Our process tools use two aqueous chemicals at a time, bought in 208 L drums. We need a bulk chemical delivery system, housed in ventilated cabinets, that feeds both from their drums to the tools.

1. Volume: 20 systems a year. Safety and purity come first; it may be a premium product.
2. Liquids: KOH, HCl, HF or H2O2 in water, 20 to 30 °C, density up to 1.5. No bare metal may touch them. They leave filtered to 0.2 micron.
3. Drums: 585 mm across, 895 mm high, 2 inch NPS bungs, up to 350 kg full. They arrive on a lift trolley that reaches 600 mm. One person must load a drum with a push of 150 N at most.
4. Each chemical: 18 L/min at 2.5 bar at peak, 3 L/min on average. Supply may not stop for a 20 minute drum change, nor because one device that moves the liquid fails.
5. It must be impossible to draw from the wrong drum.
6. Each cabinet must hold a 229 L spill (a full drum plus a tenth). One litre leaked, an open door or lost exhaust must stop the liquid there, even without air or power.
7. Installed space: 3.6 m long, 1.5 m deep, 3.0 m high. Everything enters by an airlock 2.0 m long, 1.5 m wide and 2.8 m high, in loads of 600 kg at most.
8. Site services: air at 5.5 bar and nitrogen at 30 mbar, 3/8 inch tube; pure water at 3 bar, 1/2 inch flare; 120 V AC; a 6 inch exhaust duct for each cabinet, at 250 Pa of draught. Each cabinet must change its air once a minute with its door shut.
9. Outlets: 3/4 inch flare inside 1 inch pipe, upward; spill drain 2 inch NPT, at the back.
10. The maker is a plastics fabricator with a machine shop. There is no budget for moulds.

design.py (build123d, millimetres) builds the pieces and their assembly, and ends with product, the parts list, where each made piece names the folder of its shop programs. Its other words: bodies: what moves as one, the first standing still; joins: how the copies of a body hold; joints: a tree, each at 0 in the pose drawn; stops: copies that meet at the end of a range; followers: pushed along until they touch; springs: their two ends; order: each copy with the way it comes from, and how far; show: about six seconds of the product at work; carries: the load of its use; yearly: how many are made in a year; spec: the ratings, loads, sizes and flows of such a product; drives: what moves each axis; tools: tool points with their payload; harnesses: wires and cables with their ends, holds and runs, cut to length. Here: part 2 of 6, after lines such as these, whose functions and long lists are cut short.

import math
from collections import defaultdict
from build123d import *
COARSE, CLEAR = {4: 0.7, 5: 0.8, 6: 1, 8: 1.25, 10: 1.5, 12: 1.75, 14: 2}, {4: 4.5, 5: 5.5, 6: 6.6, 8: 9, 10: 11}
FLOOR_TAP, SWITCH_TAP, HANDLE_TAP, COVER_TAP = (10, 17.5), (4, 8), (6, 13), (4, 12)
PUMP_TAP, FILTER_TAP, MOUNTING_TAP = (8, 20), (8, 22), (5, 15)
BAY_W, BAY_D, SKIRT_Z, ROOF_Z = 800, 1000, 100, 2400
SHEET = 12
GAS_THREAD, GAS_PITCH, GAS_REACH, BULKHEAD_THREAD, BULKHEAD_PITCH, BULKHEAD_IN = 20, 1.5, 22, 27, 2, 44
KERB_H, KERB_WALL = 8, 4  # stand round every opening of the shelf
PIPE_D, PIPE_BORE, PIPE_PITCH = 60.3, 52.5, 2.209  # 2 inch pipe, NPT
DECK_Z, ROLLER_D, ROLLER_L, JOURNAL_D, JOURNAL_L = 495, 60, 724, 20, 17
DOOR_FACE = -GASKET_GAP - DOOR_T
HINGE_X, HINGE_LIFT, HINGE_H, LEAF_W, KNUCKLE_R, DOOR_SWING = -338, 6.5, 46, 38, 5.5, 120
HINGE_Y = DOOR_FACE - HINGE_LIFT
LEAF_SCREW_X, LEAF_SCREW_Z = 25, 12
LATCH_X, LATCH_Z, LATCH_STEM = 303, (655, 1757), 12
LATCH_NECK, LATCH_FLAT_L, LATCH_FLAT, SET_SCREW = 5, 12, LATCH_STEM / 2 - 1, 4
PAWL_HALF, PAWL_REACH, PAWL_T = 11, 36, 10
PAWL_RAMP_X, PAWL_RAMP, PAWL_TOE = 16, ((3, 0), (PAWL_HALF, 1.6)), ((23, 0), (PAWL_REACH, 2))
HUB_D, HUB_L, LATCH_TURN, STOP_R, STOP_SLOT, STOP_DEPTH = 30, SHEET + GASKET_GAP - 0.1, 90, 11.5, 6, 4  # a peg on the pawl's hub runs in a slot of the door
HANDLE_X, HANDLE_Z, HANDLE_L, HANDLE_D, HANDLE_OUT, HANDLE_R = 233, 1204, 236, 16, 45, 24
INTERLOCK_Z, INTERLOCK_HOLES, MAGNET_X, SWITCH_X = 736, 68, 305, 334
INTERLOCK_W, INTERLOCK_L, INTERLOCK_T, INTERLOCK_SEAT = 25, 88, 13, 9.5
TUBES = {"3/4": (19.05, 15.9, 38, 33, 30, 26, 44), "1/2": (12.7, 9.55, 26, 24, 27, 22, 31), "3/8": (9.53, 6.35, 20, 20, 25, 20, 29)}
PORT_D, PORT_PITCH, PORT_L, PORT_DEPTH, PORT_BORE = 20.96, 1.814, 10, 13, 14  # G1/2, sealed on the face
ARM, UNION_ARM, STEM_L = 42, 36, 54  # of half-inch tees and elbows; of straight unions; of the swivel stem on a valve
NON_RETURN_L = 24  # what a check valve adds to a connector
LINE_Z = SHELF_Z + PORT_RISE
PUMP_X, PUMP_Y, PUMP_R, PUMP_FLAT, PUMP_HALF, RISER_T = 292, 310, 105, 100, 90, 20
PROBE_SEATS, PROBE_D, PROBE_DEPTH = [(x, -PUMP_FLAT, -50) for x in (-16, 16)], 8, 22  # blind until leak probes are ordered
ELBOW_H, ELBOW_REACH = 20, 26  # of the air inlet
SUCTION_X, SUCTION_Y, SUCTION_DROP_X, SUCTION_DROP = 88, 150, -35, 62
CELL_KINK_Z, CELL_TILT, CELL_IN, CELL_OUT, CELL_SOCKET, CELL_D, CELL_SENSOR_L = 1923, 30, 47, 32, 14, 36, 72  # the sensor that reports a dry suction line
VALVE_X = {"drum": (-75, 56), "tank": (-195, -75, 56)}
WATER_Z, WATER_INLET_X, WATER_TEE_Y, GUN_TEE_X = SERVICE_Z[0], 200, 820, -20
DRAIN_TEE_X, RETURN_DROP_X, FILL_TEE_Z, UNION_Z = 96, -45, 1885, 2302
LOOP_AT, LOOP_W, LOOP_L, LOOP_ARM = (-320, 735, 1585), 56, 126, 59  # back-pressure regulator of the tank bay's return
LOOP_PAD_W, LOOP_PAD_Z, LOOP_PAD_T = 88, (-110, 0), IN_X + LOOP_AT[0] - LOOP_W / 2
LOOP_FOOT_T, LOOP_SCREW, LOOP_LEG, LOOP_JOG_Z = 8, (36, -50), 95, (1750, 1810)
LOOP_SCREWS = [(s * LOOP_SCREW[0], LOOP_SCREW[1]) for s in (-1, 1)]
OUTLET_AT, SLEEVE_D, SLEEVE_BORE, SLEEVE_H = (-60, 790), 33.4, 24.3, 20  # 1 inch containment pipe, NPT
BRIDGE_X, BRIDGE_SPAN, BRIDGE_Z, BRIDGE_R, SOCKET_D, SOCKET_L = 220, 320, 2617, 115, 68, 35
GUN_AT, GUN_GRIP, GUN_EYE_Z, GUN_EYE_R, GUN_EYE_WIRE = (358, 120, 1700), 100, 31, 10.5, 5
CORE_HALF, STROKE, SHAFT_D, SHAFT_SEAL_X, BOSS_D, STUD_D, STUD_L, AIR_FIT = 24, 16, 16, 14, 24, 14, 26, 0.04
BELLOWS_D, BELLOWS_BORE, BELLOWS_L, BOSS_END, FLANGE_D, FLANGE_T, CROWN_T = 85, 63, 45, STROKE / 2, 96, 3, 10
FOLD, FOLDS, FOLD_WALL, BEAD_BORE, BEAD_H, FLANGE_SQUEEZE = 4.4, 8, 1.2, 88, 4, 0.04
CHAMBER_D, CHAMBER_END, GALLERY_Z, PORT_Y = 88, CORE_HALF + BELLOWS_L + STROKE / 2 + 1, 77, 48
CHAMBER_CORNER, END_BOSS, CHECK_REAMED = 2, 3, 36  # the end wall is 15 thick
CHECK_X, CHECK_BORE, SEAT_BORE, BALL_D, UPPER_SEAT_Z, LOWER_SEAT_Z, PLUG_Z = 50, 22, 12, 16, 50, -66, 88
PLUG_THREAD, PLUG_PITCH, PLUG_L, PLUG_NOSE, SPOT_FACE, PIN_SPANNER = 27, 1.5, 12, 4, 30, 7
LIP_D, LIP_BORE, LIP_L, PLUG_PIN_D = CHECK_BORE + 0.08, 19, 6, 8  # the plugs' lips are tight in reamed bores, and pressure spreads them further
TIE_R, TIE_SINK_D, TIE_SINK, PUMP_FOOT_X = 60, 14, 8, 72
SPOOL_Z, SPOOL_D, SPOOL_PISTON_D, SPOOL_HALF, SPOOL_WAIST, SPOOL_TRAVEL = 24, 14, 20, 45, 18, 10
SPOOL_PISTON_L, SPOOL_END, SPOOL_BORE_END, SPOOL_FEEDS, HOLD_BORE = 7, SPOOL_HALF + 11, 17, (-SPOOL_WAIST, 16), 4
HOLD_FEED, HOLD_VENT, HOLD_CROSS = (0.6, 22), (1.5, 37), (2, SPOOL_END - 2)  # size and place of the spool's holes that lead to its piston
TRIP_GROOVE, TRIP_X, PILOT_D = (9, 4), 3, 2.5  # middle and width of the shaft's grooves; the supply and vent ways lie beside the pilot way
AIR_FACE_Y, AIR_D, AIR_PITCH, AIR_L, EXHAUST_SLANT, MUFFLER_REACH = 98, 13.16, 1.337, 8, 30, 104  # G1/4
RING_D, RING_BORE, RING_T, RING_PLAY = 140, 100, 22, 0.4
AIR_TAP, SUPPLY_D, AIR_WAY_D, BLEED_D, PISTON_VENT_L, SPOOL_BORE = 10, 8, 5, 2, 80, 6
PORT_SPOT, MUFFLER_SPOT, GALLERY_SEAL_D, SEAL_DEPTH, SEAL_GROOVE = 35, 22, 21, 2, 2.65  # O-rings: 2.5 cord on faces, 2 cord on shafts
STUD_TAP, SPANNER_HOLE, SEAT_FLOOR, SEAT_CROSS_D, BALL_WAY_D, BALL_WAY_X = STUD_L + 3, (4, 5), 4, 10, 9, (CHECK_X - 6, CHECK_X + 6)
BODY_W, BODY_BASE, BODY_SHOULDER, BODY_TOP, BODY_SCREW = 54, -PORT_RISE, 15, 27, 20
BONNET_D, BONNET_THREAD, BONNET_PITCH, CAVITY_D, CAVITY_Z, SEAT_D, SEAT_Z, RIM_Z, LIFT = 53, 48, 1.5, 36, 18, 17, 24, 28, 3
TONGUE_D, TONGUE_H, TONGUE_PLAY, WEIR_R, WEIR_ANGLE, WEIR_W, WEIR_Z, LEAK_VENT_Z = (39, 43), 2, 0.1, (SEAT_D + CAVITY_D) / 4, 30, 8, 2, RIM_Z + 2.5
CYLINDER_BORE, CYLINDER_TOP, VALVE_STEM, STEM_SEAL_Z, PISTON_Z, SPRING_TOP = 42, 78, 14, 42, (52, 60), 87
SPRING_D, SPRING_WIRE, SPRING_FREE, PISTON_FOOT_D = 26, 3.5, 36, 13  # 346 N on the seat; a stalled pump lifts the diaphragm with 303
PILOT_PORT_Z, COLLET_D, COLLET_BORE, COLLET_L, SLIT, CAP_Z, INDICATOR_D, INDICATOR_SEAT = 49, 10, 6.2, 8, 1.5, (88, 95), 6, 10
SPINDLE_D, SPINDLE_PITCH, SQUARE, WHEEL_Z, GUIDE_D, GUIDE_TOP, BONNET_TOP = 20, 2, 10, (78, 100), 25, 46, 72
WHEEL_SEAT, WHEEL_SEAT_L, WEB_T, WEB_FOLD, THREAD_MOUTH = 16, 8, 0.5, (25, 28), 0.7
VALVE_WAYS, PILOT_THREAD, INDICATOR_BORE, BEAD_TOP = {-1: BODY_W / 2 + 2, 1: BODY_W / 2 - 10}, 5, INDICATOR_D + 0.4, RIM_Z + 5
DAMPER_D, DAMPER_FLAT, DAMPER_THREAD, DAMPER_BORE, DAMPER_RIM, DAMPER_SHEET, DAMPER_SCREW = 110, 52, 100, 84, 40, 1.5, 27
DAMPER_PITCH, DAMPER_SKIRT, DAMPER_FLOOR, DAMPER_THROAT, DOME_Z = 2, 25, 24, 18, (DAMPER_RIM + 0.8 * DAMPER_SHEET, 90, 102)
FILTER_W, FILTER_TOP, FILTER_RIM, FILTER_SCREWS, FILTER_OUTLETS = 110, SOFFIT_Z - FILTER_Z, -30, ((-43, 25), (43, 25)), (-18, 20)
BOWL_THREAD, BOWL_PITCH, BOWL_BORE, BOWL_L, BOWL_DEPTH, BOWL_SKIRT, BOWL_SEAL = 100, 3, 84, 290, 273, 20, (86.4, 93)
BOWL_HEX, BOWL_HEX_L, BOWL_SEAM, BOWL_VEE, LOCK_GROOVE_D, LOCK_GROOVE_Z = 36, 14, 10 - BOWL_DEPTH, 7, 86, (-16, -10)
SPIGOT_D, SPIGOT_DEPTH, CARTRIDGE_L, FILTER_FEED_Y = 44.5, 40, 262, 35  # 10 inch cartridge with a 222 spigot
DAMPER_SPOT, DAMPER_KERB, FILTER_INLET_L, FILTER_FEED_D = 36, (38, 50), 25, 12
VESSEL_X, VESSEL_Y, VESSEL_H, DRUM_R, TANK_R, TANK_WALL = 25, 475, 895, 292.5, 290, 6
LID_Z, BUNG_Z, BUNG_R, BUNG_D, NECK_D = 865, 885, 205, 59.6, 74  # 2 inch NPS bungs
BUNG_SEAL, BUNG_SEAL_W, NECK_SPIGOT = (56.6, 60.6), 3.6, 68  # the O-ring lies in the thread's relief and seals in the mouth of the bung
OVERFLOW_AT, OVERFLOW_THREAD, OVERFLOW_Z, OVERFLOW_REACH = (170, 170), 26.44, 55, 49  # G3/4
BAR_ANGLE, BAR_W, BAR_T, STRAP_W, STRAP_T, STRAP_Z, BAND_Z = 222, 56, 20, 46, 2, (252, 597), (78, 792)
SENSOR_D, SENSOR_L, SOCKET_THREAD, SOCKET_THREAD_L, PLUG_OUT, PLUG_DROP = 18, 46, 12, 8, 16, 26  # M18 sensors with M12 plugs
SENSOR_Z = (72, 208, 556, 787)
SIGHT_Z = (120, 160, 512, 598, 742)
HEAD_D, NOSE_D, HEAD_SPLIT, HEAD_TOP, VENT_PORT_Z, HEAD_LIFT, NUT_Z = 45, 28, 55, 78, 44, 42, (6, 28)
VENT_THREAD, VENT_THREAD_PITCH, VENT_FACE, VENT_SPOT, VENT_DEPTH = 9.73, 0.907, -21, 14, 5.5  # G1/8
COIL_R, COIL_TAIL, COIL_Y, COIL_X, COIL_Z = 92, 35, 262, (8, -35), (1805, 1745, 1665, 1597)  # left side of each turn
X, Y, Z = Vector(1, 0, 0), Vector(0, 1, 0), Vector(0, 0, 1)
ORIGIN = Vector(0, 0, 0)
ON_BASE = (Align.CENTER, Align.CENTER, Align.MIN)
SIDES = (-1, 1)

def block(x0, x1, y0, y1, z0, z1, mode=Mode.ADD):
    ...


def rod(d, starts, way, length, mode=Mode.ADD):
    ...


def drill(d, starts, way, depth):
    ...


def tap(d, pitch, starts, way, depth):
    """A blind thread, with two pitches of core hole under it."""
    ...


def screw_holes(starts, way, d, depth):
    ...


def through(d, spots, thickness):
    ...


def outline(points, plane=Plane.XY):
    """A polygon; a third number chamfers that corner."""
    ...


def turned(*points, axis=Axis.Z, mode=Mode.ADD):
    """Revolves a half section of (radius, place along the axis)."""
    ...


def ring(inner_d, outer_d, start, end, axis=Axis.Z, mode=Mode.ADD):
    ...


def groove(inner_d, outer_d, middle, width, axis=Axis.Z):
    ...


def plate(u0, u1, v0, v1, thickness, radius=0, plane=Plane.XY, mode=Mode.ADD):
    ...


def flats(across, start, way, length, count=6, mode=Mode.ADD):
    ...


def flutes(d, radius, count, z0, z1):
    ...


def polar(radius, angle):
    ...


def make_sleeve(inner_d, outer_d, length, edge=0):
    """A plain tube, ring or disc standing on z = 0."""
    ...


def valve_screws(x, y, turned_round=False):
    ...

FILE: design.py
def make_hinge_leaf(side):
    """The door's leaf (1) or the wall's leaf with the pin (-1); their bevels meet at the end of the swing."""
    bevel = KNUCKLE_R / math.tan(math.radians(90 - DOOR_SWING / 2))
    heel = [(LEAF_W, HINGE_LIFT)] if side > 0 else [(LEAF_W, -HINGE_Y), (8, -HINGE_Y), (8, HINGE_LIFT - 1.5)]
    section = [(0, 0), (bevel, -KNUCKLE_R), (LEAF_W, -KNUCKLE_R), *heel, (1, heel[-1][1])]
    knuckle = HINGE_H / 5
    with BuildPart() as part:
        extrude(outline([(side * x, y) for x, y in section]), HINGE_H / 2, both=True)
        fillet(part.edges().filter_by(Axis.Y).group_by(Axis.X)[-1 if side > 0 else 0], 5)
        rod(2 * KNUCKLE_R, (0, 0, -HINGE_H / 2), Z, HINGE_H)
        for i in range(side < 0, 5, 2):
            drill(2 * KNUCKLE_R + 0.4, (0, 0, i * knuckle - HINGE_H / 2 - 0.02), Z, knuckle + 0.04)
        if side > 0:
            drill(4.1, (0, 0, -HINGE_H / 2), Z, HINGE_H)
        else:
            rod(4, (0, 0, -HINGE_H / 2), Z, HINGE_H)
        with Locations(*[Plane((side * LEAF_SCREW_X, -KNUCKLE_R, s * LEAF_SCREW_Z), z_dir=-Y) for s in SIDES]):
            CounterSinkHole(2.75, 5.6, 30, 90)
    return part.part


def make_latch_knob():
    inside, stem = SHEET - DOOR_FACE, LATCH_STEM / 2 - 0.05
    with BuildPart() as part:
        turned((0, -inside - LATCH_FLAT_L), (stem, -inside - LATCH_FLAT_L, 0.5), (stem, 0), (10, 0), (10, LATCH_NECK), (15, LATCH_NECK + 2), (15, 22, 3), (0, 22))
        flutes(6, 16.5, 8, LATCH_NECK, 22)
        block(-LATCH_STEM, -LATCH_FLAT, -LATCH_STEM, LATCH_STEM, -inside - LATCH_FLAT_L, -inside, Mode.SUBTRACT)  # flat for the set screw
    return part.part


def make_latch_pawl():
    with BuildPart() as part:
        plate(-PAWL_HALF, PAWL_REACH, -PAWL_HALF, PAWL_HALF, PAWL_T, 8)
        rod(HUB_D, -Z * HUB_L, Z, HUB_L + PAWL_T)
        fillet([e for e in part.edges().filter_by(Axis.Z) if 0 < e.center().X < STOP_R], 3.5)
        rod(STOP_SLOT - 0.1, (STOP_R, 0, -HUB_L), -Z, STOP_DEPTH - 0.5)
        drill(LATCH_STEM, -Z * HUB_L, Z, HUB_L + PAWL_T)
        drill(SET_SCREW, Z * PAWL_T / 2, -X, HUB_D / 2)
        # Ramps on both flanks and on the toe draw the door onto its gasket
        for s in SIDES:
            extrude(outline([(s * y, z) for y, z in (*PAWL_RAMP, (PAWL_HALF, 0))], Plane.YZ.offset(PAWL_RAMP_X)), PAWL_REACH - PAWL_RAMP_X, dir=X, mode=Mode.SUBTRACT)
        extrude(outline([*PAWL_TOE, (PAWL_REACH, 0)], Plane.XZ), PAWL_HALF, both=True, mode=Mode.SUBTRACT)
    return part.part


def make_door_handle():
    with BuildPart() as part:
        with BuildLine(Plane.YZ):
            FilletPolyline((-HANDLE_L / 2, 0), (-HANDLE_L / 2, HANDLE_OUT), (HANDLE_L / 2, HANDLE_OUT), (HANDLE_L / 2, 0), radius=HANDLE_R)
        with BuildSketch(), Locations((0, -HANDLE_L / 2)):
            Circle(HANDLE_D / 2)
        sweep()
        screw_holes([(0, s * HANDLE_L / 2, 0) for s in SIDES], Z, *HANDLE_TAP)
    return part.part


def make_interlock_half(height, seat_z):
    with BuildPart() as part:
        plate(-INTERLOCK_W / 2, INTERLOCK_W / 2, -INTERLOCK_L / 2, INTERLOCK_L / 2, height, 3)
        through(CLEAR[4], [(0, s * INTERLOCK_HOLES / 2) for s in SIDES], height)
        drill(8.5, [(0, s * INTERLOCK_HOLES / 2, seat_z) for s in SIDES], Z, height)
    return part.part




def flare_nut(size, start, way):
    nut, long = TUBES[size][3:5]
    rod(nut - 3, start, way, long)
    flats(nut - 1, start, way, long - 3, 12)


def male_end(start, way, bore):
    """A G1/2 thread from the face at start along way, with its hexagon behind."""
    flats(24, start, -way, 4)
    rod(PORT_D, start, way, PORT_L)
    drill(bore, Vector(start) - way * 4, way, PORT_L + 4)


def make_fitting(arms, links=(), males=(), nuts=()):
    """arms: (size, from, way, reach) end in a nut; links: (size, from, to) join them; males: (size, at, way); nuts: (size, at, way) on links."""
    runs = [(size, Vector(a), way, reach - TUBES[size][4]) for size, a, way, reach in arms]
    runs += [(size, Vector(a), (Vector(b) - Vector(a)).normalized(), (Vector(b) - Vector(a)).length) for size, a, b in links]
    ends = [(p, way) for _, a, way, length in runs for p in (a, a + way * length)]
    corners = {tuple(p) for p, way in ends for q, other in ends if p == q and abs(way.dot(other)) < 0.5}
    d, bore = TUBES[runs[0][0]][:2]
    with BuildPart() as part:
        for size, start, way, length in runs:
            rod(TUBES[size][0] + 4, start, way, length)
        for corner in corners:
            with Locations(corner):
                Box(d + 6, d + 6, d + 6)
        for size, start, way, reach in arms:
            flare_nut(size, Vector(start) + way * (reach - TUBES[size][4]), way)
        for size, start, way in nuts:
            flare_nut(size, start, way)
        for size, start, way in males:
            male_end(start, way, TUBES[size][1])
        for size, start, way, length in runs:
            drill(TUBES[size][1], start, way, length)
        for corner in corners:
            with Locations(corner):
                Box(bore + 1, bore + 1, bore + 1, mode=Mode.SUBTRACT)
        for size, start, way, reach in arms:
            drill(TUBES[size][1], Vector(start) + way * reach, -way, TUBES[size][4] + 1)
            drill(TUBES[size][0], Vector(start) + way * reach, -way, TUBES[size][5])
    return part.part


def make_connector(size):
    return make_fitting([(size, ORIGIN, Z, TUBES[size][6])], males=[(size, ORIGIN, -Z)])


def make_check_connector(size):
    with BuildPart() as part:
        add(make_fitting([(size, ORIGIN, Z, TUBES[size][6] + NON_RETURN_L)], males=[(size, ORIGIN, -Z)]))
        ring(TUBES[size][0], TUBES[size][3] - 2, 4, NON_RETURN_L + 2)
    return part.part


def make_union(*ways):
    return make_fitting([("1/2", ORIGIN, way, ARM) for way in ways])


def make_straight_union(upper, lower):
    return make_fitting([(upper, ORIGIN, Z, UNION_ARM), (lower, ORIGIN, -Z, UNION_ARM)])


def make_suction_fitting(sides):
    faces, drop = [(s, X * s * (SUCTION_X - BODY_W / 2)) for s in sides], X * SUCTION_DROP_X
    return make_fitting([("3/4", drop, -Z, SUCTION_DROP)], [("3/4", drop, face) for _, face in faces], [("3/4", face, X * s) for s, face in faces])


def make_valve_branch(arms, span=0):
    """A swivel stem that screws into a valve and carries close-coupled elbows and tees; arms are (x, way)."""
    top = Z * STEM_L
    links = [("1/2", ORIGIN, top)] + [("1/2", top, top + X * span)] * (span > 0)
    nuts = [("1/2", Z * 5, Z)] + [("1/2", top + X * 14, X)] * (span > 50)
    return make_fitting([("1/2", top + X * x, way, ARM) for x, way in arms], links, [("1/2", ORIGIN, -Z)], nuts)


def make_water_manifold():
    span = X * WATER_SPAN
    arms = [("1/2", at, way, ARM) for at, way in ((ORIGIN, -X), (ORIGIN, -Z), (span, X))] + [("3/8", span, -Z, ARM)]
    return make_fitting(arms, [("1/2", ORIGIN, span)], nuts=[("1/2", X * 14, X)])


WATER_SPAN, RETURN_SPAN = GUN_TEE_X - VALVE_X["drum"][0], DRAIN_TEE_X - VALVE_X["tank"][2]


def make_flare_bulkhead():
    d, bore, _, _, long, socket, _ = TUBES["1/2"]
    with BuildPart() as part:
        rod(d + 4, -Z * (BULKHEAD_IN - long), Z, BULKHEAD_IN - long + 10)
        rod(BULKHEAD_THREAD, ORIGIN, -Z, SHEET)
        flats(32, ORIGIN, Z, 7)
        flare_nut("1/2", Z * 10, Z)
        flare_nut("1/2", -Z * (BULKHEAD_IN - long), -Z)
        drill(bore, -Z * BULKHEAD_IN, Z, BULKHEAD_IN + 10 + long)
        drill(d, -Z * BULKHEAD_IN, Z, socket)
        drill(d, Z * (10 + long), -Z, socket)
    return part.part


def make_gas_bulkhead():
    with BuildPart() as part:
        turned((3.5, -GAS_REACH), (8, -GAS_REACH), (8, -SHEET), (GAS_THREAD / 2, -SHEET), (GAS_THREAD / 2, 0), (8, 0), (8, 20), (3.5, 20))
        flats(24, ORIGIN, Z, 6)
        drill(7, ORIGIN, Z, 6)
        drill(9.5, Z * 20, -Z, 14)
    return part.part


def make_tube(size, *corners):
    """PFA tube, heat bent at each corner; a fourth number gives a corner its own radius."""
    d, bore, usual = TUBES[size][:3]
    points = [Vector(*corner[:3]) - Vector(*corners[0]) for corner in corners]
    with BuildPart() as part:
        with BuildLine():
            last = points[0]
            for before, point, after, corner in zip(points, points[1:], points[2:], corners[1:]):
                radius = corner[3] if len(corner) > 3 else usual
                into, out = (point - before).normalized(), (after - point).normalized()
                half = math.radians(into.get_angle(out)) / 2
                start, end = point - into * radius * math.tan(half), point + out * radius * math.tan(half)
                Line(last, start)
                TangentArc(start, end, tangent=into)
                last = end
            Line(last, points[-1])
        with BuildSketch(Plane(ORIGIN, z_dir=points[1])):
            Circle(d / 2)
            Circle(bore / 2, mode=Mode.SUBTRACT)
        sweep()
    return part.part


def seat(size, reach=None):
    """How far the tube's end lies from a port's face, or from the middle of a fitting with arms of that reach."""
    return (reach or TUBES[size][6]) - TUBES[size][5]


CELL_PLACE = Pos(SUCTION_DROP_X, SUCTION_Y, CELL_KINK_Z) * Rot(0, CELL_TILT, 0) * Pos(0, 0, -CELL_IN)
COIL_TOP = (CELL_PLACE * Pos(0, 0, CELL_SOCKET - CELL_OUT)).position
COIL_FOOT = Vector(VESSEL_X, VESSEL_Y - BUNG_R, DECK_Z + BUNG_Z + HEAD_TOP + seat("3/4"))


def make_empty_sensor():
    """The liquid flows along z, past the face of a capacitive sensor that lies along x."""
    (d, bore, *_), kink = TUBES["3/4"], Z * CELL_IN
    upright = Z.rotate(Axis.Y, -CELL_TILT) * (LINE_Z - seat("3/4", SUCTION_DROP) - CELL_KINK_Z)
    stub = make_tube("3/4", tuple(ORIGIN), tuple(kink), tuple(kink + upright))
    with BuildPart() as part:
        rod(CELL_D, -X * CELL_D / 2, X, CELL_D + 16)
        fillet(part.edges().filter_by(GeomType.CIRCLE), 4)
        flats(27, X * CELL_D / 2, X, 26)
        rod(24, ORIGIN, X, CELL_SENSOR_L - 10)
        rod(SENSOR_D, ORIGIN, X, CELL_SENSOR_L)
        rod(SOCKET_THREAD, X * CELL_SENSOR_L, X, SOCKET_THREAD_L)
        rod(d + 4, ORIGIN, -Z, CELL_OUT)
        flats(d + 8, -Z * CELL_OUT, Z, CELL_SOCKET - 1, 12)
        add(stub)
        drill(bore, Z * CELL_D / 2, -Z, CELL_D / 2 + CELL_OUT)
        drill(d, -Z * CELL_OUT, Z, CELL_SOCKET)
    return part.part


def make_suction_coil():
    """The coil as it hangs, two arcs to each quarter turn."""
    d, bore = TUBES["3/4"][:2]
    turns = len(COIL_Z) - 1
    loops = []
    for quarter in range(4 * turns + 2):
        turn, gone = min(quarter // 4, turns - 1), quarter / 4
        x, y = polar(COIL_R, 180 - 90 * quarter)
        loops.append(Vector(COIL_X[0] + (COIL_X[1] - COIL_X[0]) * gone / turns + x, COIL_Y + y, COIL_Z[turn] + (COIL_Z[turn + 1] - COIL_Z[turn]) * (gone - turn)) - COIL_FOOT)
    top, down = COIL_TOP - COIL_FOOT, -Z.rotate(Axis.Y, CELL_TILT)
    points = [top + down * (CELL_SOCKET + 2), *loops, Z * COIL_TAIL]
    ways = [down, *[(after - before).normalized() for before, after in zip(points, points[2:])], -Z]
    with BuildPart() as part:
        with BuildLine():
            Line(top, points[0])
            for a, b, into, out in zip(points, points[1:], ways, ways[1:]):
                chord, both = b - a, into + out
                bent = 2 * (1 - into.dot(out))
                leg = (math.sqrt(chord.dot(both) ** 2 + bent * chord.dot(chord)) - chord.dot(both)) / bent
                middle = (a + b + (into - out) * leg) / 2
                TangentArc(a, middle, tangent=into)
                TangentArc(b, middle, tangent=-out)
            Line(points[-1], ORIGIN)
        with BuildSketch(Plane(top, z_dir=down)):
            Circle(d / 2)
            Circle(bore / 2, mode=Mode.SUBTRACT)
        sweep()
    return part.part


def make_rinse_gun():
    with BuildPart() as part:
        rod(36, Y * -18, Y, 62)
        fillet(part.edges().filter_by(GeomType.CIRCLE), 5)
        turned((0, 0), (13.5, 0), (13.5, 74), (9, 80), (9, 102, 2), (2, 102), (2, 78), (0, 78), axis=Axis.Y)  # nozzle
        rod(26, ORIGIN, -Z, GUN_GRIP)
        extrude(outline([(28, -10), (34, -10), (40, -70), (35, -70)], Plane.YZ), 7, both=True)  # trigger
        with Locations(Plane(Z * GUN_EYE_Z, z_dir=X)):
            Torus(GUN_EYE_R + GUN_EYE_WIRE / 2, GUN_EYE_WIRE / 2)
        rod(8, ORIGIN, Z, GUN_EYE_Z - GUN_EYE_R - 1.5)
        drill(TUBES["3/8"][0], -Z * GUN_GRIP, Z, TUBES["3/8"][5])
    return part.part


def make_loop_regulator():
    """It holds the supply's pressure while the liquid circulates, and hangs with its spring case down."""
    half, (d, bore, _, _, long, socket, _) = LOOP_W / 2, TUBES["1/2"]
    with BuildPart() as part:
        plate(-half, half, -half, half, LOOP_W, 8, Plane.XY.offset(-half))
        turned((0, -LOOP_L), (half - 8, -LOOP_L), (half - 0.5, 12 - LOOP_L), (half - 0.5, 0), (0, 0))
        plate(-LOOP_PAD_W / 2, LOOP_PAD_W / 2, LOOP_SCREW[1] - 12, 8 - half, LOOP_FOOT_T, 5, Plane.YZ.offset(-half))
        drill(CLEAR[5], [(-half, y, z) for y, z in LOOP_SCREWS], X, LOOP_FOOT_T)
        for way in (Y, -Y):
            rod(d + 4, way * half, way, LOOP_ARM - half)
            flare_nut("1/2", way * (LOOP_ARM - long), way)
            drill(d, way * LOOP_ARM, -way, socket)
        drill(bore, -Y * LOOP_ARM, Y, 2 * LOOP_ARM)
    return part.part


def make_regulator_pad():
    with BuildPart() as part:
        plate(-LOOP_PAD_W / 2, LOOP_PAD_W / 2, *LOOP_PAD_Z, LOOP_PAD_T)
        screw_holes([(*at, LOOP_PAD_T) for at in LOOP_SCREWS], -Z, *MOUNTING_TAP)
    return part.part


# Roof bridge


def make_bridge_bend():
    with BuildPart() as part:
        with BuildSketch(), Locations((-BRIDGE_R, 0)):
            Circle(PIPE_D / 2 + 1)
            Circle(PIPE_BORE / 2, mode=Mode.SUBTRACT)
        revolve(axis=Axis.Y, revolution_arc=90)
        for mouth, way in ((-X * BRIDGE_R, -Z), (Z * BRIDGE_R, X)):
            rod(SOCKET_D, mouth, way, SOCKET_L)
            drill(PIPE_D + 0.1, mouth, way, SOCKET_L)
    return part.part


def make_bridge_pipe():
    return make_sleeve(PIPE_BORE, PIPE_D, BRIDGE_SPAN - 2 * BRIDGE_R)


def make_bridge_adapter():
    top = BRIDGE_Z - BRIDGE_R - ROOF_Z
    with BuildPart() as part:
        ring(PIPE_BORE, PIPE_D, 0, top)
        ring(PIPE_BORE, SOCKET_D, 0, top - SOCKET_L)
        turned((SLEEVE_BORE / 2, -SHEET), (SLEEVE_D / 2, -SHEET), (SLEEVE_D / 2, 0), (PIPE_D / 2, 0), (PIPE_D / 2, 6), (SLEEVE_BORE / 2, 6))
    return part.part


# Bellows pump, along x

TIE_BOLTS = [polar(TIE_R, 45 + 90 * i) for i in range(4)]
EXHAUST_PORT = Vector(4, 5, SPOOL_Z - 5.5)
EXHAUST_WAY = Vector(0, *polar(1, -EXHAUST_SLANT))
PISTON_VENT = Vector(EXHAUST_PORT.X, SPOOL_HALF - 2, SPOOL_Z - 8)
# Ways from the shaft's bore, by size, start, direction and length: to the spool's piston, to the air supply, and to the open air
TRIP_WAYS = [(PILOT_D, X * 0.7, Vector(-0.085, *polar(1, 12)).normalized(), 80),  # it leans away from the exhaust way
             (BLEED_D, -X * TRIP_X, Vector(0, *polar(1, 167)), 92), (BLEED_D, X * TRIP_X, Vector(0, *polar(1, -60)), PUMP_R)]
BELLOWS_PORTS = {1: -5, -1: 15}
LIQUID_PORTS = ((-1, -1), (1, -1), (1, 1))
BALL_RISE = math.sqrt(BALL_D**2 - SEAT_BORE**2) / 2


def pump_disc(x0, x1):
    rod(2 * PUMP_R, X * x0, X, x1 - x0)
    block(x0, x1, -PUMP_R, PUMP_R, -PUMP_R - 1, -PUMP_FLAT, Mode.SUBTRACT)
    drill(CLEAR[8], [(x0, y, z) for y, z in TIE_BOLTS], X, x1 - x0)


def plug_seat(face, way):
    drill(SPOT_FACE, face, -way, 10)
    drill(PLUG_THREAD - PLUG_PITCH, face, way, PLUG_L)
    drill(PLUG_THREAD, face, way, PLUG_L - PLUG_NOSE)


def make_pump_core():
    with BuildPart() as part:
        pump_disc(-CORE_HALF, CORE_HALF)
        drill(PROBE_D, PROBE_SEATS, Y, PROBE_DEPTH)
        # Shaft bore, liquid galleries and their ports
        turned((0, -CORE_HALF), (SHAFT_D / 2 + 1, -CORE_HALF), (SHAFT_D / 2, 1 - CORE_HALF), (SHAFT_D / 2, CORE_HALF - 1), (SHAFT_D / 2 + 1, CORE_HALF), (0, CORE_HALF), axis=Axis.X, mode=Mode.SUBTRACT)
        for s in SIDES:
            drill(PORT_BORE, (-CORE_HALF, 0, s * GALLERY_Z), X, 2 * CORE_HALF)
            drill(GALLERY_SEAL_D, [(s * CORE_HALF, 0, t * GALLERY_Z) for t in SIDES], -X * s, SEAL_DEPTH)
            groove(BEAD_BORE, FLANGE_D, s * (CORE_HALF - BEAD_H / 2), BEAD_H, Axis.X)
        for s, t in LIQUID_PORTS:
            face = (0, s * PORT_Y, t * GALLERY_Z)
            drill(PORT_SPOT, face, Y * s, PUMP_R)
            port(face, -Y * s, PORT_Y)
        # Shuttle valve: stepped bore, a way to each bellows, exhaust, piston vent and pilot
        drill(SPOT_FACE, (0, -AIR_FACE_Y, SPOOL_Z), -Y, 10)
        tap(AIR_D, AIR_PITCH, (0, -AIR_FACE_Y, SPOOL_Z), Y, AIR_TAP)
        drill(SUPPLY_D, (0, -AIR_FACE_Y, SPOOL_Z), Y, AIR_FACE_Y)
        plug_seat((0, AIR_FACE_Y, SPOOL_Z), -Y)
        drill(SPOOL_D, (0, AIR_FACE_Y, SPOOL_Z), -Y, AIR_FACE_Y + SPOOL_HALF)
        drill(SPOOL_PISTON_D, (0, AIR_FACE_Y, SPOOL_Z), -Y, AIR_FACE_Y - SPOOL_HALF + 3)
        drill(CHECK_BORE, (0, AIR_FACE_Y, SPOOL_Z), -Y, CHECK_REAMED)
        for s, y in BELLOWS_PORTS.items():
            drill(AIR_WAY_D, (0, y, SPOOL_Z), X * s, CORE_HALF)
        drill(AIR_WAY_D, EXHAUST_PORT - EXHAUST_WAY * 2, EXHAUST_WAY, MUFFLER_REACH + 2)
        drill(MUFFLER_SPOT, EXHAUST_PORT + EXHAUST_WAY * MUFFLER_REACH, EXHAUST_WAY, 10)
        tap(AIR_D, AIR_PITCH, EXHAUST_PORT + EXHAUST_WAY * MUFFLER_REACH, -EXHAUST_WAY, AIR_TAP)
        drill(BLEED_D, PISTON_VENT, EXHAUST_WAY, PISTON_VENT_L)
        for trip_way in TRIP_WAYS:
            drill(*trip_way)
    return part.part


def port(face, way, depth):
    tap(PORT_D, PORT_PITCH, face, way, PORT_DEPTH)
    drill(PORT_BORE, face, way, depth)


def make_pump_housing():
    with BuildPart() as part:
        pump_disc(CORE_HALF, PUMP_HALF)
        turned((PUMP_R - 4, PUMP_HALF), (PUMP_R + 1, PUMP_HALF - 5), (PUMP_R + 1, PUMP_HALF), axis=Axis.X, mode=Mode.SUBTRACT)
        ring(RING_BORE - RING_PLAY, RING_D + RING_PLAY, PUMP_HALF - RING_T, PUMP_HALF, Axis.X, Mode.SUBTRACT)
        # Liquid chamber and the bores of its two check valves
        rod(RING_BORE - RING_PLAY, X * PUMP_HALF, X, END_BOSS)
        turned((0, CORE_HALF), (CHAMBER_D / 2, CORE_HALF), (CHAMBER_D / 2, CHAMBER_END, CHAMBER_CORNER), (0, CHAMBER_END), axis=Axis.X, mode=Mode.SUBTRACT)
        drill(FLANGE_D + 0.2, X * CORE_HALF, X, FLANGE_T - FLANGE_SQUEEZE)
        drill(SEAT_BORE, X * CHECK_X, Z, PUMP_R)
        drill(BALL_WAY_D, [(x, 0, 0) for x in BALL_WAY_X], -Z, PUMP_FLAT)
        for s in SIDES:
            drill(CHECK_BORE - 0.5, (CHECK_X, 0, s * UPPER_SEAT_Z), Z * s, PUMP_R)
            drill(CHECK_BORE, (CHECK_X, 0, s * PUMP_FLAT), -Z * s, CHECK_REAMED)
            plug_seat((CHECK_X, 0, s * PUMP_FLAT), -Z * s)
            drill(PORT_BORE, (CORE_HALF, 0, s * GALLERY_Z), X, CHECK_X - CORE_HALF)
        screw_holes((PUMP_FOOT_X, 0, -PUMP_FLAT), Z, *PUMP_TAP)
    return part.part


def make_tension_ring(tapped):
    with BuildPart() as part:
        turned(*[(d / 2, z, 0.5) for d, z in ((RING_BORE, 0), (RING_D, 0), (RING_D, RING_T), (RING_BORE, RING_T))])
        through(8 if tapped else CLEAR[8], TIE_BOLTS, RING_T)
        if not tapped:
            drill(TIE_SINK_D, [(u, v, RING_T) for u, v in TIE_BOLTS], -Z, TIE_SINK)
    return part.part


def make_bellows():  # its tongue seals, tight on both sides, in a groove of the core, and the housing clamps its flange; its boss ends the stroke on the core
    outer, inner, flange, bead = BELLOWS_D / 2, BELLOWS_BORE / 2, FLANGE_D / 2 + FLANGE_SQUEEZE, BEAD_BORE / 2 - FLANGE_SQUEEZE
    crown, gap = BELLOWS_L - CROWN_T, FOLD / 2 - FOLD_WALL
    with BuildPart() as part:
        turned((inner, 0), (bead, 0), (bead, -BEAD_H, 0.4), (flange, -BEAD_H, 0.4), (flange, FLANGE_T), (outer, FLANGE_T), (outer, BELLOWS_L, 1),
               (0, BELLOWS_L), (0, BOSS_END), (BOSS_D / 2, BOSS_END), (BOSS_D / 2, crown), (inner, crown))
        for i in range(FOLDS):
            groove(BELLOWS_BORE + 2 * FOLD_WALL, BELLOWS_D, FLANGE_T + FOLD * i + gap / 2, gap)
        for i in range(FOLDS - 1):
            groove(BELLOWS_BORE, BELLOWS_D - 2 * FOLD_WALL, FLANGE_T + FOLD * (i + 0.5) + gap / 2, gap)
        screw_holes(Z * BOSS_END, Z, STUD_D, STUD_TAP)
    return part.part


SHAFT_HALF = CORE_HALF + BOSS_END


def make_pump_shaft():  # 2 before each end of the stroke a groove joins the pilot way to the supply (+x) or to the open air (-x)
    run, stud, tip = (SHAFT_D - AIR_FIT) / 2, STUD_D / 2, SHAFT_HALF + STUD_L
    with BuildPart() as part:
        turned((0, -tip), (stud, -tip, 1.3), (stud, -SHAFT_HALF), (run, -SHAFT_HALF, 0.4), (run, SHAFT_HALF, 0.4), (stud, SHAFT_HALF), (stud, tip, 1.3), (0, tip))
        for s in SIDES:
            groove(SHAFT_D - 3, SHAFT_D, s * SHAFT_SEAL_X, SEAL_GROOVE)
            groove(SHAFT_D - 3, SHAFT_D, s * TRIP_GROOVE[0], TRIP_GROOVE[1])
            groove(STUD_D - 3, STUD_D, s * (SHAFT_HALF + 1.5), 3)
    return part.part


def make_shuttle_spool():
    """Supply is in the outer waists and on the small end, exhaust in the middle waist. It holds itself at both ends of its travel:
    at home the small hole keeps its piston charged; past mid travel the larger one is out of the bore and keeps the piston vented."""
    land, piston, crown = (SPOOL_D - AIR_FIT) / 2, SPOOL_PISTON_D / 2 - 0.04, SPOOL_HALF + SPOOL_PISTON_L
    with BuildPart() as part:
        turned((0, -SPOOL_HALF), (land, -SPOOL_HALF, 0.5), (land, SPOOL_HALF), (piston, SPOOL_HALF, 0.5), (piston, crown, 0.5), (PLUG_PIN_D / 2, crown), (PLUG_PIN_D / 2, SPOOL_END), (0, SPOOL_END))
        for middle, width in ((-SPOOL_WAIST, 10), (0, 15), (SPOOL_WAIST, 10)):
            groove(10, SPOOL_D, middle, width)
        groove(SPOOL_PISTON_D - 3.4, SPOOL_PISTON_D, SPOOL_HALF + SPOOL_PISTON_L / 2, SEAL_GROOVE)
        drill(SPOOL_BORE, -Z * SPOOL_HALF, Z, SPOOL_HALF + SPOOL_BORE_END)
        drill(AIR_WAY_D, [(-SPOOL_D / 2, 0, z) for z in SPOOL_FEEDS], X, SPOOL_D)
        drill(HOLD_BORE, Z * SPOOL_END, -Z, SPOOL_END - HOLD_FEED[1] + 1)
        for d, z in (HOLD_FEED, HOLD_VENT, HOLD_CROSS):
            drill(d, Z * z, -X, SPOOL_D / 2)
    return part.part


def spanner_holes(z, way):
    d, depth = SPANNER_HOLE
    drill(d, [(s * PIN_SPANNER, 0, z) for s in SIDES], way, depth)


def make_screw_plug():
    """Its lip seals a bore of the pump; its pin stops the ball or the spool."""
    thread, nose = PLUG_THREAD / 2, PLUG_THREAD / 2 - 1
    with BuildPart() as part:
        turned((0, -20), (PLUG_PIN_D / 2, -20, 0.5), (PLUG_PIN_D / 2, -1), (LIP_BORE / 2, -1), (LIP_BORE / 2, -LIP_L), (LIP_D / 2, -LIP_L, 0.5), (LIP_D / 2, 0),
               (nose, 0), (nose, PLUG_NOSE), (thread, PLUG_NOSE + 1), (thread, PLUG_L, 1), (0, PLUG_L))
        spanner_holes(PLUG_L, -Z)
    return part.part


def make_suction_seat():  # its two lands are tight in the housing's bore
    top, gallery = PLUG_Z + LOWER_SEAT_Z, PLUG_Z - GALLERY_Z
    thread, nose, spigot = PLUG_THREAD / 2, PLUG_THREAD / 2 - 1, LIP_D / 2
    with BuildPart() as part:
        turned((0, 1 - PLUG_L), (thread, 1 - PLUG_L, 1), (thread, -PLUG_NOSE - 1), (nose, -PLUG_NOSE), (nose, 0), (spigot, 0), (spigot, top, 0.5), (0, top))
        groove(18, LIP_D, gallery, 12)
        drill(SEAT_BORE, Z * top, -Z, top - SEAT_FLOOR)
        drill(SEAT_CROSS_D, (-CHECK_BORE / 2, 0, gallery), X, CHECK_BORE)
        spanner_holes(1 - PLUG_L, Z)
    return part.part


def make_air_elbow():
    with BuildPart() as part:
        rod(AIR_D, ORIGIN, -Z, AIR_L)
        flats(17, ORIGIN, Z, 7)
        rod(13, ORIGIN, Z, ELBOW_H)
        rod(15, (0, ELBOW_REACH, ELBOW_H), -Y, 34)
        drill(7, -Z * AIR_L, Z, AIR_L + ELBOW_H)
        drill(8, (0, ELBOW_REACH, ELBOW_H), -Y, 30)
    return part.part


def make_muffler(length):
    with BuildPart() as part:
        turned((4, -AIR_L), (AIR_D / 2, -AIR_L), (AIR_D / 2, 0), (8.5, 0), (8.5, length - 2), (6.5, length), (0, length), (0, length - 4), (4, length - 4))
        drill(3, [(-9, 0, length * i / 3) for i in (1, 2)], X, 18)
    return part.part


# Diaphragm valves: inlet at -x, outlet at +x, actuator along z


def make_valve_body():
    with BuildPart() as part:
        plate(-BODY_W / 2, BODY_W / 2, -BODY_W / 2, BODY_W / 2, BODY_SHOULDER - BODY_BASE, 8, Plane.XY.offset(BODY_BASE))
        turned((0, 0), (BONNET_THREAD / 2, 0), (BONNET_THREAD / 2, BODY_TOP, 1), (0, BODY_TOP))
        groove(BONNET_THREAD - 2, BONNET_THREAD, (BODY_SHOULDER + SKIRT_END) / 2, SKIRT_END - BODY_SHOULDER)
        # Cavity, raised seat and the slot down to the outlet
        turned((0, SEAT_Z), (SEAT_D / 2, SEAT_Z), (SEAT_D / 2, CAVITY_Z), (CAVITY_D / 2, CAVITY_Z), (CAVITY_D / 2, BODY_TOP), (0, BODY_TOP), mode=Mode.SUBTRACT)
        drill(SEAT_BORE, Z * SEAT_Z, -Z, SEAT_Z + 5)
        groove(*TONGUE_D, BODY_TOP - TONGUE_H / 2, TONGUE_H)
        with BuildSketch(Plane.XY.offset(WEIR_Z)):
            SlotArc(Edge.make_circle(WEIR_R, start_angle=-WEIR_ANGLE, end_angle=WEIR_ANGLE), WEIR_W)
        extrude(amount=SEAT_Z, mode=Mode.SUBTRACT)
        for s, depth in VALVE_WAYS.items():
            port(X * s * BODY_W / 2, X * -s, depth)
        screw_holes([(x, y, BODY_BASE) for x, y in valve_screws(0, 0)], Z, *MOUNTING_TAP)
    return part.part

def make_valve_diaphragm():  # its tongue seals in the body; its bead snaps into the stem and lets it swivel
    inner, outer = ((d - s * TONGUE_PLAY) / 2 for s, d in zip(SIDES, TONGUE_D))
    with BuildPart() as part:
        turned((0, SEAT_Z), (SEAT_D / 2, SEAT_Z), (SEAT_D / 2, RIM_Z - WEB_T), (CAVITY_D / 2, RIM_Z - WEB_T), (CAVITY_D / 2, BODY_TOP),
               (inner, BODY_TOP), (inner, BODY_TOP - TONGUE_H), (outer, BODY_TOP - TONGUE_H), (outer, RIM_Z),
               (3, RIM_Z), (3, RIM_Z + 2), (3.4, RIM_Z + 2), (3.4, RIM_Z + 2.5), (2.5, BEAD_TOP), (0, BEAD_TOP))
        ring(WEB_FOLD[0] - 2 * WEB_T, WEB_FOLD[1] + 2 * WEB_T, SEAT_Z, RIM_Z)  # the fold opens as the valve lifts, so that the web isn't stretched
        ring(*WEB_FOLD, SEAT_Z + WEB_T, RIM_Z, mode=Mode.SUBTRACT)
    return part.part


def bead_socket():
    drill(COLLET_BORE, Z * RIM_Z, Z, COLLET_L)
    groove(6, 7, RIM_Z + 3.5, 3)
    with Locations(Z * RIM_Z):
        Box(PISTON_FOOT_D + 1, SLIT, COLLET_L, align=ON_BASE, mode=Mode.SUBTRACT)
        Box(SLIT, PISTON_FOOT_D + 1, COLLET_L, align=ON_BASE, mode=Mode.SUBTRACT)


SKIRT_END, CAP_SEAT = BODY_SHOULDER + 2.5, CYLINDER_TOP - 12
BONNET_SKIRT = [(CAVITY_D / 2, RIM_Z + LIFT + 1), (CAVITY_D / 2, RIM_Z), (BONNET_THREAD / 2, RIM_Z), (BONNET_THREAD / 2, SKIRT_END, THREAD_MOUTH), (BONNET_D / 2, SKIRT_END, 0.5)]


def make_valve_cylinder():
    guide, bore = VALVE_STEM / 2, CYLINDER_BORE / 2
    with BuildPart() as part:
        turned(*BONNET_SKIRT, (BONNET_D / 2, CYLINDER_TOP), (BONNET_THREAD / 2, CYLINDER_TOP), (BONNET_THREAD / 2, CAP_SEAT), (bore, CAP_SEAT, 1), (bore, PILOT_PORT_Z - 3),
               (guide, PILOT_PORT_Z - 3, 0.5), (guide, RIM_Z + LIFT + 1))
        groove(VALVE_STEM, VALVE_STEM + 3.1, STEM_SEAL_Z, SEAL_GROOVE)
        drill(PILOT_THREAD, Z * PILOT_PORT_Z, Y, BONNET_D)
        drill(BLEED_D, Z * LEAK_VENT_Z, -X, BONNET_D)  # leak vent
    return part.part


def make_valve_piston():
    (low, high), stem, rim = PISTON_Z, VALVE_STEM / 2 - 0.05, CYLINDER_BORE / 2 - 0.08
    with BuildPart() as part:
        turned((0, RIM_Z), (COLLET_D / 2, RIM_Z), (COLLET_D / 2, RIM_Z + COLLET_L), (stem, RIM_Z + COLLET_L, 0.8), (stem, low), (rim, low, 0.5), (rim, high, 0.5),
               (8, high), (8, SPRING_TOP - LIFT, 0.5), (0, SPRING_TOP - LIFT))
        groove(CYLINDER_BORE - 4, CYLINDER_BORE, (low + high) / 2, 3.15)
        rod(PISTON_FOOT_D, Z * RIM_Z, Z, 2)  # spreads the spring's force on the diaphragm
        bead_socket()
        drill(INDICATOR_D, Z * (SPRING_TOP - LIFT), -Z, INDICATOR_SEAT)
    return part.part


def make_valve_spring():
    return make_sleeve(SPRING_D - 2 * SPRING_WIRE, SPRING_D, SPRING_TOP - PISTON_Z[1])


def make_valve_cap(indicating):
    low, high = CAP_Z
    with BuildPart() as part:
        turned((14, CAP_SEAT + 2), (BONNET_THREAD / 2, CAP_SEAT + 2, 1), (BONNET_THREAD / 2, CYLINDER_TOP), (BONNET_D / 2, CYLINDER_TOP), (BONNET_D / 2, low, 2), (0, low), (0, SPRING_TOP), (14, SPRING_TOP))
        groove(BONNET_THREAD - 2, BONNET_THREAD, CYLINDER_TOP - 1.25, 2.5)
        if indicating:
            rod(36, Z * low, Z, high - low)
        else:
            flats(44, Z * low, Z, high - low, 8)
        drill(INDICATOR_BORE if indicating else BLEED_D, Z * SPRING_TOP, Z, high - SPRING_TOP)
    return part.part


def make_valve_indicator():
    foot, stem = SPRING_TOP - LIFT - INDICATOR_SEAT, INDICATOR_D / 2 + 0.04
    with BuildPart() as part:
        turned((0, foot), (stem, foot, 0.5), (stem, 96), (7, 96), (7, 101, 2), (0, 101))
    return part.part


def make_valve_bonnet():
    with BuildPart() as part:
        turned(*BONNET_SKIRT, (BONNET_D / 2, 58), (19, 63), (17, BONNET_TOP), (SPINDLE_D / 2, BONNET_TOP), (SPINDLE_D / 2, GUIDE_TOP + LIFT), (GUIDE_D / 2, GUIDE_TOP + LIFT), (GUIDE_D / 2, RIM_Z + LIFT + 1))
        drill(BLEED_D, Z * LEAK_VENT_Z, -X, BONNET_D)  # leak vent
    return part.part


def make_valve_spindle():
    (low, high), guide, half, seat_r = WHEEL_Z, GUIDE_D / 2 - 0.05, SQUARE / 2 - 0.03, WHEEL_SEAT / 2 + 0.04
    with BuildPart() as part:
        turned((0, RIM_Z), (COLLET_D / 2, RIM_Z), (COLLET_D / 2, RIM_Z + COLLET_L), (guide, RIM_Z + COLLET_L, 0.5), (guide, GUIDE_TOP, 0.5), (SPINDLE_D / 2, GUIDE_TOP), (SPINDLE_D / 2, low, 1.3),
               (seat_r, low), (seat_r, low + WHEEL_SEAT_L, 0.5), (4.5, low + WHEEL_SEAT_L), (4.5, high + 7), (2.5, high + 10), (0, high + 10))
        groove(SPINDLE_D - 3, SPINDLE_D, GUIDE_TOP + 1.5, 3)
        block(-half, half, -half, half, low, high)
        bead_socket()
    return part.part


def make_handwheel():
    low, high = WHEEL_Z
    with BuildPart() as part:
        turned((0, low), (22, low), (27, low + 4), (27, high - 7), (20, high - 2), (12, high), (0, high))
        flutes(16, 31, 6, low, high)
        drill(WHEEL_SEAT, Z * low, Z, WHEEL_SEAT_L)  # pressed on here, and driven by the square
        block(-SQUARE / 2, SQUARE / 2, -SQUARE / 2, SQUARE / 2, low, high, Mode.SUBTRACT)
    return part.part


# Pulse damper and filter


def make_damper_base(inlets):
    with BuildPart() as part:
        turned((0, BODY_BASE), (DAMPER_D / 2, BODY_BASE, 1), (DAMPER_D / 2, DAMPER_SKIRT - 3, 1), (DAMPER_THREAD / 2, DAMPER_SKIRT - 3), (DAMPER_THREAD / 2, DAMPER_RIM - 2.2), (DAMPER_THREAD / 2 - 1.3, DAMPER_RIM), (DAMPER_BORE / 2, DAMPER_RIM),
               (20, DAMPER_FLOOR), (0, DAMPER_FLOOR))
        groove(DAMPER_THREAD - 3, DAMPER_THREAD, DAMPER_SKIRT - 1.5, 3)
        ring(*DAMPER_KERB, BODY_BASE, BODY_BASE + KERB_H + 0.5, mode=Mode.SUBTRACT)  # clears the shelf's kerb
        for way in inlets:
            drill(DAMPER_SPOT, -way * DAMPER_FLAT, -way, 5)
            port(-way * DAMPER_FLAT, way, DAMPER_FLAT)
        tap(PORT_D, PORT_PITCH, Z * BODY_BASE, Z, PORT_DEPTH)
        drill(DAMPER_THROAT, Z * BODY_BASE, Z, 50)
        screw_holes([(s * DAMPER_SCREW, s * DAMPER_SCREW, BODY_BASE) for s in SIDES], Z, *MOUNTING_TAP)
    return part.part


def make_damper_diaphragm():
    return make_sleeve(0, DAMPER_THREAD - 3, DAMPER_SHEET)


def make_damper_dome():
    clamp, ceiling, top = DOME_Z
    with BuildPart() as part:
        turned((VENT_THREAD / 2, ceiling), (DAMPER_BORE / 2, ceiling, 4), (DAMPER_BORE / 2, clamp, 1), (DAMPER_THREAD / 2, clamp), (DAMPER_THREAD / 2, DAMPER_SKIRT), (57, DAMPER_SKIRT, 1), (57, top, 10), (VENT_THREAD / 2, top))
    return part.part


def make_charging_valve():
    """Holds the damper's nitrogen cushion."""
    with BuildPart() as part:
        turned((0, -8), (VENT_THREAD / 2, -8, 0.5), (VENT_THREAD / 2, 0), (3.85, 0), (3.85, 14), (5, 14), (5, 24, 1), (0, 24))
        flats(12, ORIGIN, Z, 7)
    return part.part


def make_filter_head():
    half, height = FILTER_W / 2, FILTER_TOP - FILTER_RIM + BOWL_SKIRT
    with BuildPart() as part:
        plate(-half, half, -half, half, height, 6, Plane.XY.offset(FILTER_RIM - BOWL_SKIRT))
        drill(BOWL_THREAD, Z * FILTER_RIM, -Z, BOWL_SKIRT)
        groove(*BOWL_SEAL, FILTER_RIM + SEAL_DEPTH / 2, SEAL_DEPTH)
        turned((0, FILTER_RIM), (SPIGOT_D / 2 + 1, FILTER_RIM), (SPIGOT_D / 2, FILTER_RIM + 2), (SPIGOT_D / 2, FILTER_RIM + SPIGOT_DEPTH), (0, FILTER_RIM + SPIGOT_DEPTH), mode=Mode.SUBTRACT)
        port(Y * half, -Y, FILTER_INLET_L)
        drill(FILTER_FEED_D, (0, FILTER_FEED_Y, FILTER_RIM), Z, -FILTER_RIM)
        for y in FILTER_OUTLETS:
            port((-half, y, 0), X, half)
        screw_holes([(*at, FILTER_TOP) for at in FILTER_SCREWS], -Z, *FILTER_TAP)
    return part.part


def make_filter_bowl():
    """The cartridge locks into its groove, so that both come off with a drop of 35."""
    with BuildPart() as part:
        turned((BOWL_BORE / 2, 0), (BOWL_THREAD / 2 - 2, 0), (BOWL_THREAD / 2, -5), (BOWL_THREAD / 2, BOWL_SEAM, BOWL_VEE), (BOWL_BORE / 2, BOWL_SEAM))
        ring(BOWL_BORE, LOCK_GROOVE_D, *LOCK_GROOVE_Z, mode=Mode.SUBTRACT)
    return part.part


def make_bowl_floor():
    """Butt welded through the whole wall; a spanner takes its hexagon."""
    with BuildPart() as part:
        turned((0, -BOWL_L), (BOWL_THREAD / 2, -BOWL_L, 6), (BOWL_THREAD / 2, BOWL_SEAM, BOWL_VEE), (BOWL_BORE / 2, BOWL_SEAM), (BOWL_BORE / 2, -BOWL_DEPTH, 4), (0, -BOWL_DEPTH))
        flats(BOWL_HEX, -Z * BOWL_L, -Z, BOWL_HEX_L)
    return part.part


def make_filter_cartridge():
    """Its foot stands on the bowl's floor and keeps the spigot up in the head; two lugs snap into the bowl."""
    bore, catch = BOWL_BORE / 2, LOCK_GROOVE_Z[1] - 0.1
    with BuildPart() as part:
        turned((15, 14), (SPIGOT_D / 2 + 0.045, 14), (SPIGOT_D / 2 + 0.045, 0), (26, 0), (26, -8), (34, -8), (34, -CARTRIDGE_L), (16, -CARTRIDGE_L),
               (12, -BOWL_DEPTH), (0, -BOWL_DEPTH), (0, 8 - CARTRIDGE_L), (15, 8 - CARTRIDGE_L))
        drill(12, [(-34, 0, -50 * i) for i in range(1, 5)], X, 68)
        lug = [(33, -36), (bore - 0.5, -34), (bore - 0.5, catch - 4), (bore + 0.5, catch - 1), (bore + 0.5, catch), (bore - 2, catch), (bore - 2, -32), (33, -32)]
        for s in SIDES:
            extrude(outline([(s * r, z) for r, z in lug], Plane.XZ), 4, both=True)
    return part.part


# Drum, day tank and dispense head


def make_drum():
    belly, wall = DRUM_R - 1.5, 3.5
    with BuildPart() as part:
        for inset, floor, top, mode in ((0, 0, LID_Z, Mode.ADD), (wall, wall, LID_Z - wall, Mode.SUBTRACT)):
            with BuildSketch(Plane.XZ):
                with BuildLine():
                    Polyline((0, top), (0, floor), (272 - inset, floor))
                    ThreePointArc((272 - inset, floor), (286 - inset, 16), (284 - inset, 36))
                    Line((284 - inset, 36), (273 - inset, 85))
                    ThreePointArc((273 - inset, 85), (286 - inset, 175), (belly - inset, 265))
                    Line((belly - inset, 265), (belly - inset, 635))
                    ThreePointArc((belly - inset, 635), (286 - inset, 730), (272 - inset, 825))
                    Polyline((272 - inset, 825), (272 - inset, top), (0, top))
                make_face()
            revolve(axis=Axis.Z, mode=mode)
        turned((271, 828), (277, 832), (281, 878), (DRUM_R, 882), (DRUM_R, VESSEL_H - 3), (DRUM_R - 3, VESSEL_H), (277, VESSEL_H), (271, LID_Z - 1))
        for z in (275, 625):
            turned((belly - 1, z - 8), (DRUM_R, z - 3), (DRUM_R, z + 3), (belly - 1, z + 8))
        rod(NECK_D, [(0, s * BUNG_R, LID_Z - wall) for s in SIDES], Z, BUNG_Z - LID_Z + wall)
        for d, depth in ((BUNG_D, 30), (BUNG_SEAL[1], BUNG_SEAL_W)):
            drill(d, (0, -BUNG_R, BUNG_Z), -Z, depth)
        # The rear bung keeps the plug that the drum came with
        rod(NECK_D - 2, (0, BUNG_R, BUNG_Z), Z, 4)
        drill(48, (0, BUNG_R, BUNG_Z + 4), -Z, 16)
        block(-25, 25, BUNG_R - 3, BUNG_R + 3, BUNG_Z - 12, BUNG_Z + 3)
    return part.part


TANK_BORE = 2 * (TANK_R - TANK_WALL)


def make_tank_shell():
    return make_sleeve(TANK_BORE, 2 * TANK_R, VESSEL_H)


def make_tank_floor():
    return make_sleeve(0, TANK_BORE, SHEET)


def make_tank_neck():
    top, spigot, mouth = BUNG_Z - LID_Z, NECK_SPIGOT / 2 - 0.1, BUNG_SEAL[1] / 2
    with BuildPart() as part:
        turned((BUNG_D / 2, -4), (spigot, -4, 0.5), (spigot, 0), (NECK_D / 2, 0), (NECK_D / 2, top, 1), (mouth, top, 0.5), (mouth, top - BUNG_SEAL_W), (BUNG_D / 2, top - BUNG_SEAL_W - THREAD_MOUTH))
    return part.part


def make_tank_lid():
    with BuildPart() as part:
        rod(TANK_BORE, ORIGIN, Z, SHEET)
        through(NECK_SPIGOT, [(0, s * BUNG_R) for s in SIDES], SHEET)
        through(OVERFLOW_THREAD, [OVERFLOW_AT], SHEET)
    return part.part


def make_overflow_valve():
    """Passes all that the drum's pump gives to the sump, before the tank sees 0.1 bar."""
    with BuildPart() as part:
        add(make_fitting([("3/4", Z * OVERFLOW_Z, Y, OVERFLOW_REACH)]))
        rod(OVERFLOW_THREAD, ORIGIN, -Z, SHEET)
        flats(36, ORIGIN, Z, 10)
        turned((0, 10), (20, 10), (20, OVERFLOW_Z + 22, 4), (0, OVERFLOW_Z + 22))
        drill(19, -Z * SHEET, Z, OVERFLOW_Z - 10)
    return part.part


def make_sensor_bar():
    with BuildPart() as part:
        plate(-BAR_W / 2, BAR_W / 2, 4, VESSEL_H, BAR_T)
        through(SENSOR_D, [(0, z) for z in SENSOR_Z], BAR_T)
        with BuildSketch(), Locations(*[(0, z) for z in SIGHT_Z]):
            SlotOverall(30, 16, rotation=90)
        extrude(amount=BAR_T, mode=Mode.SUBTRACT)
    return part.part
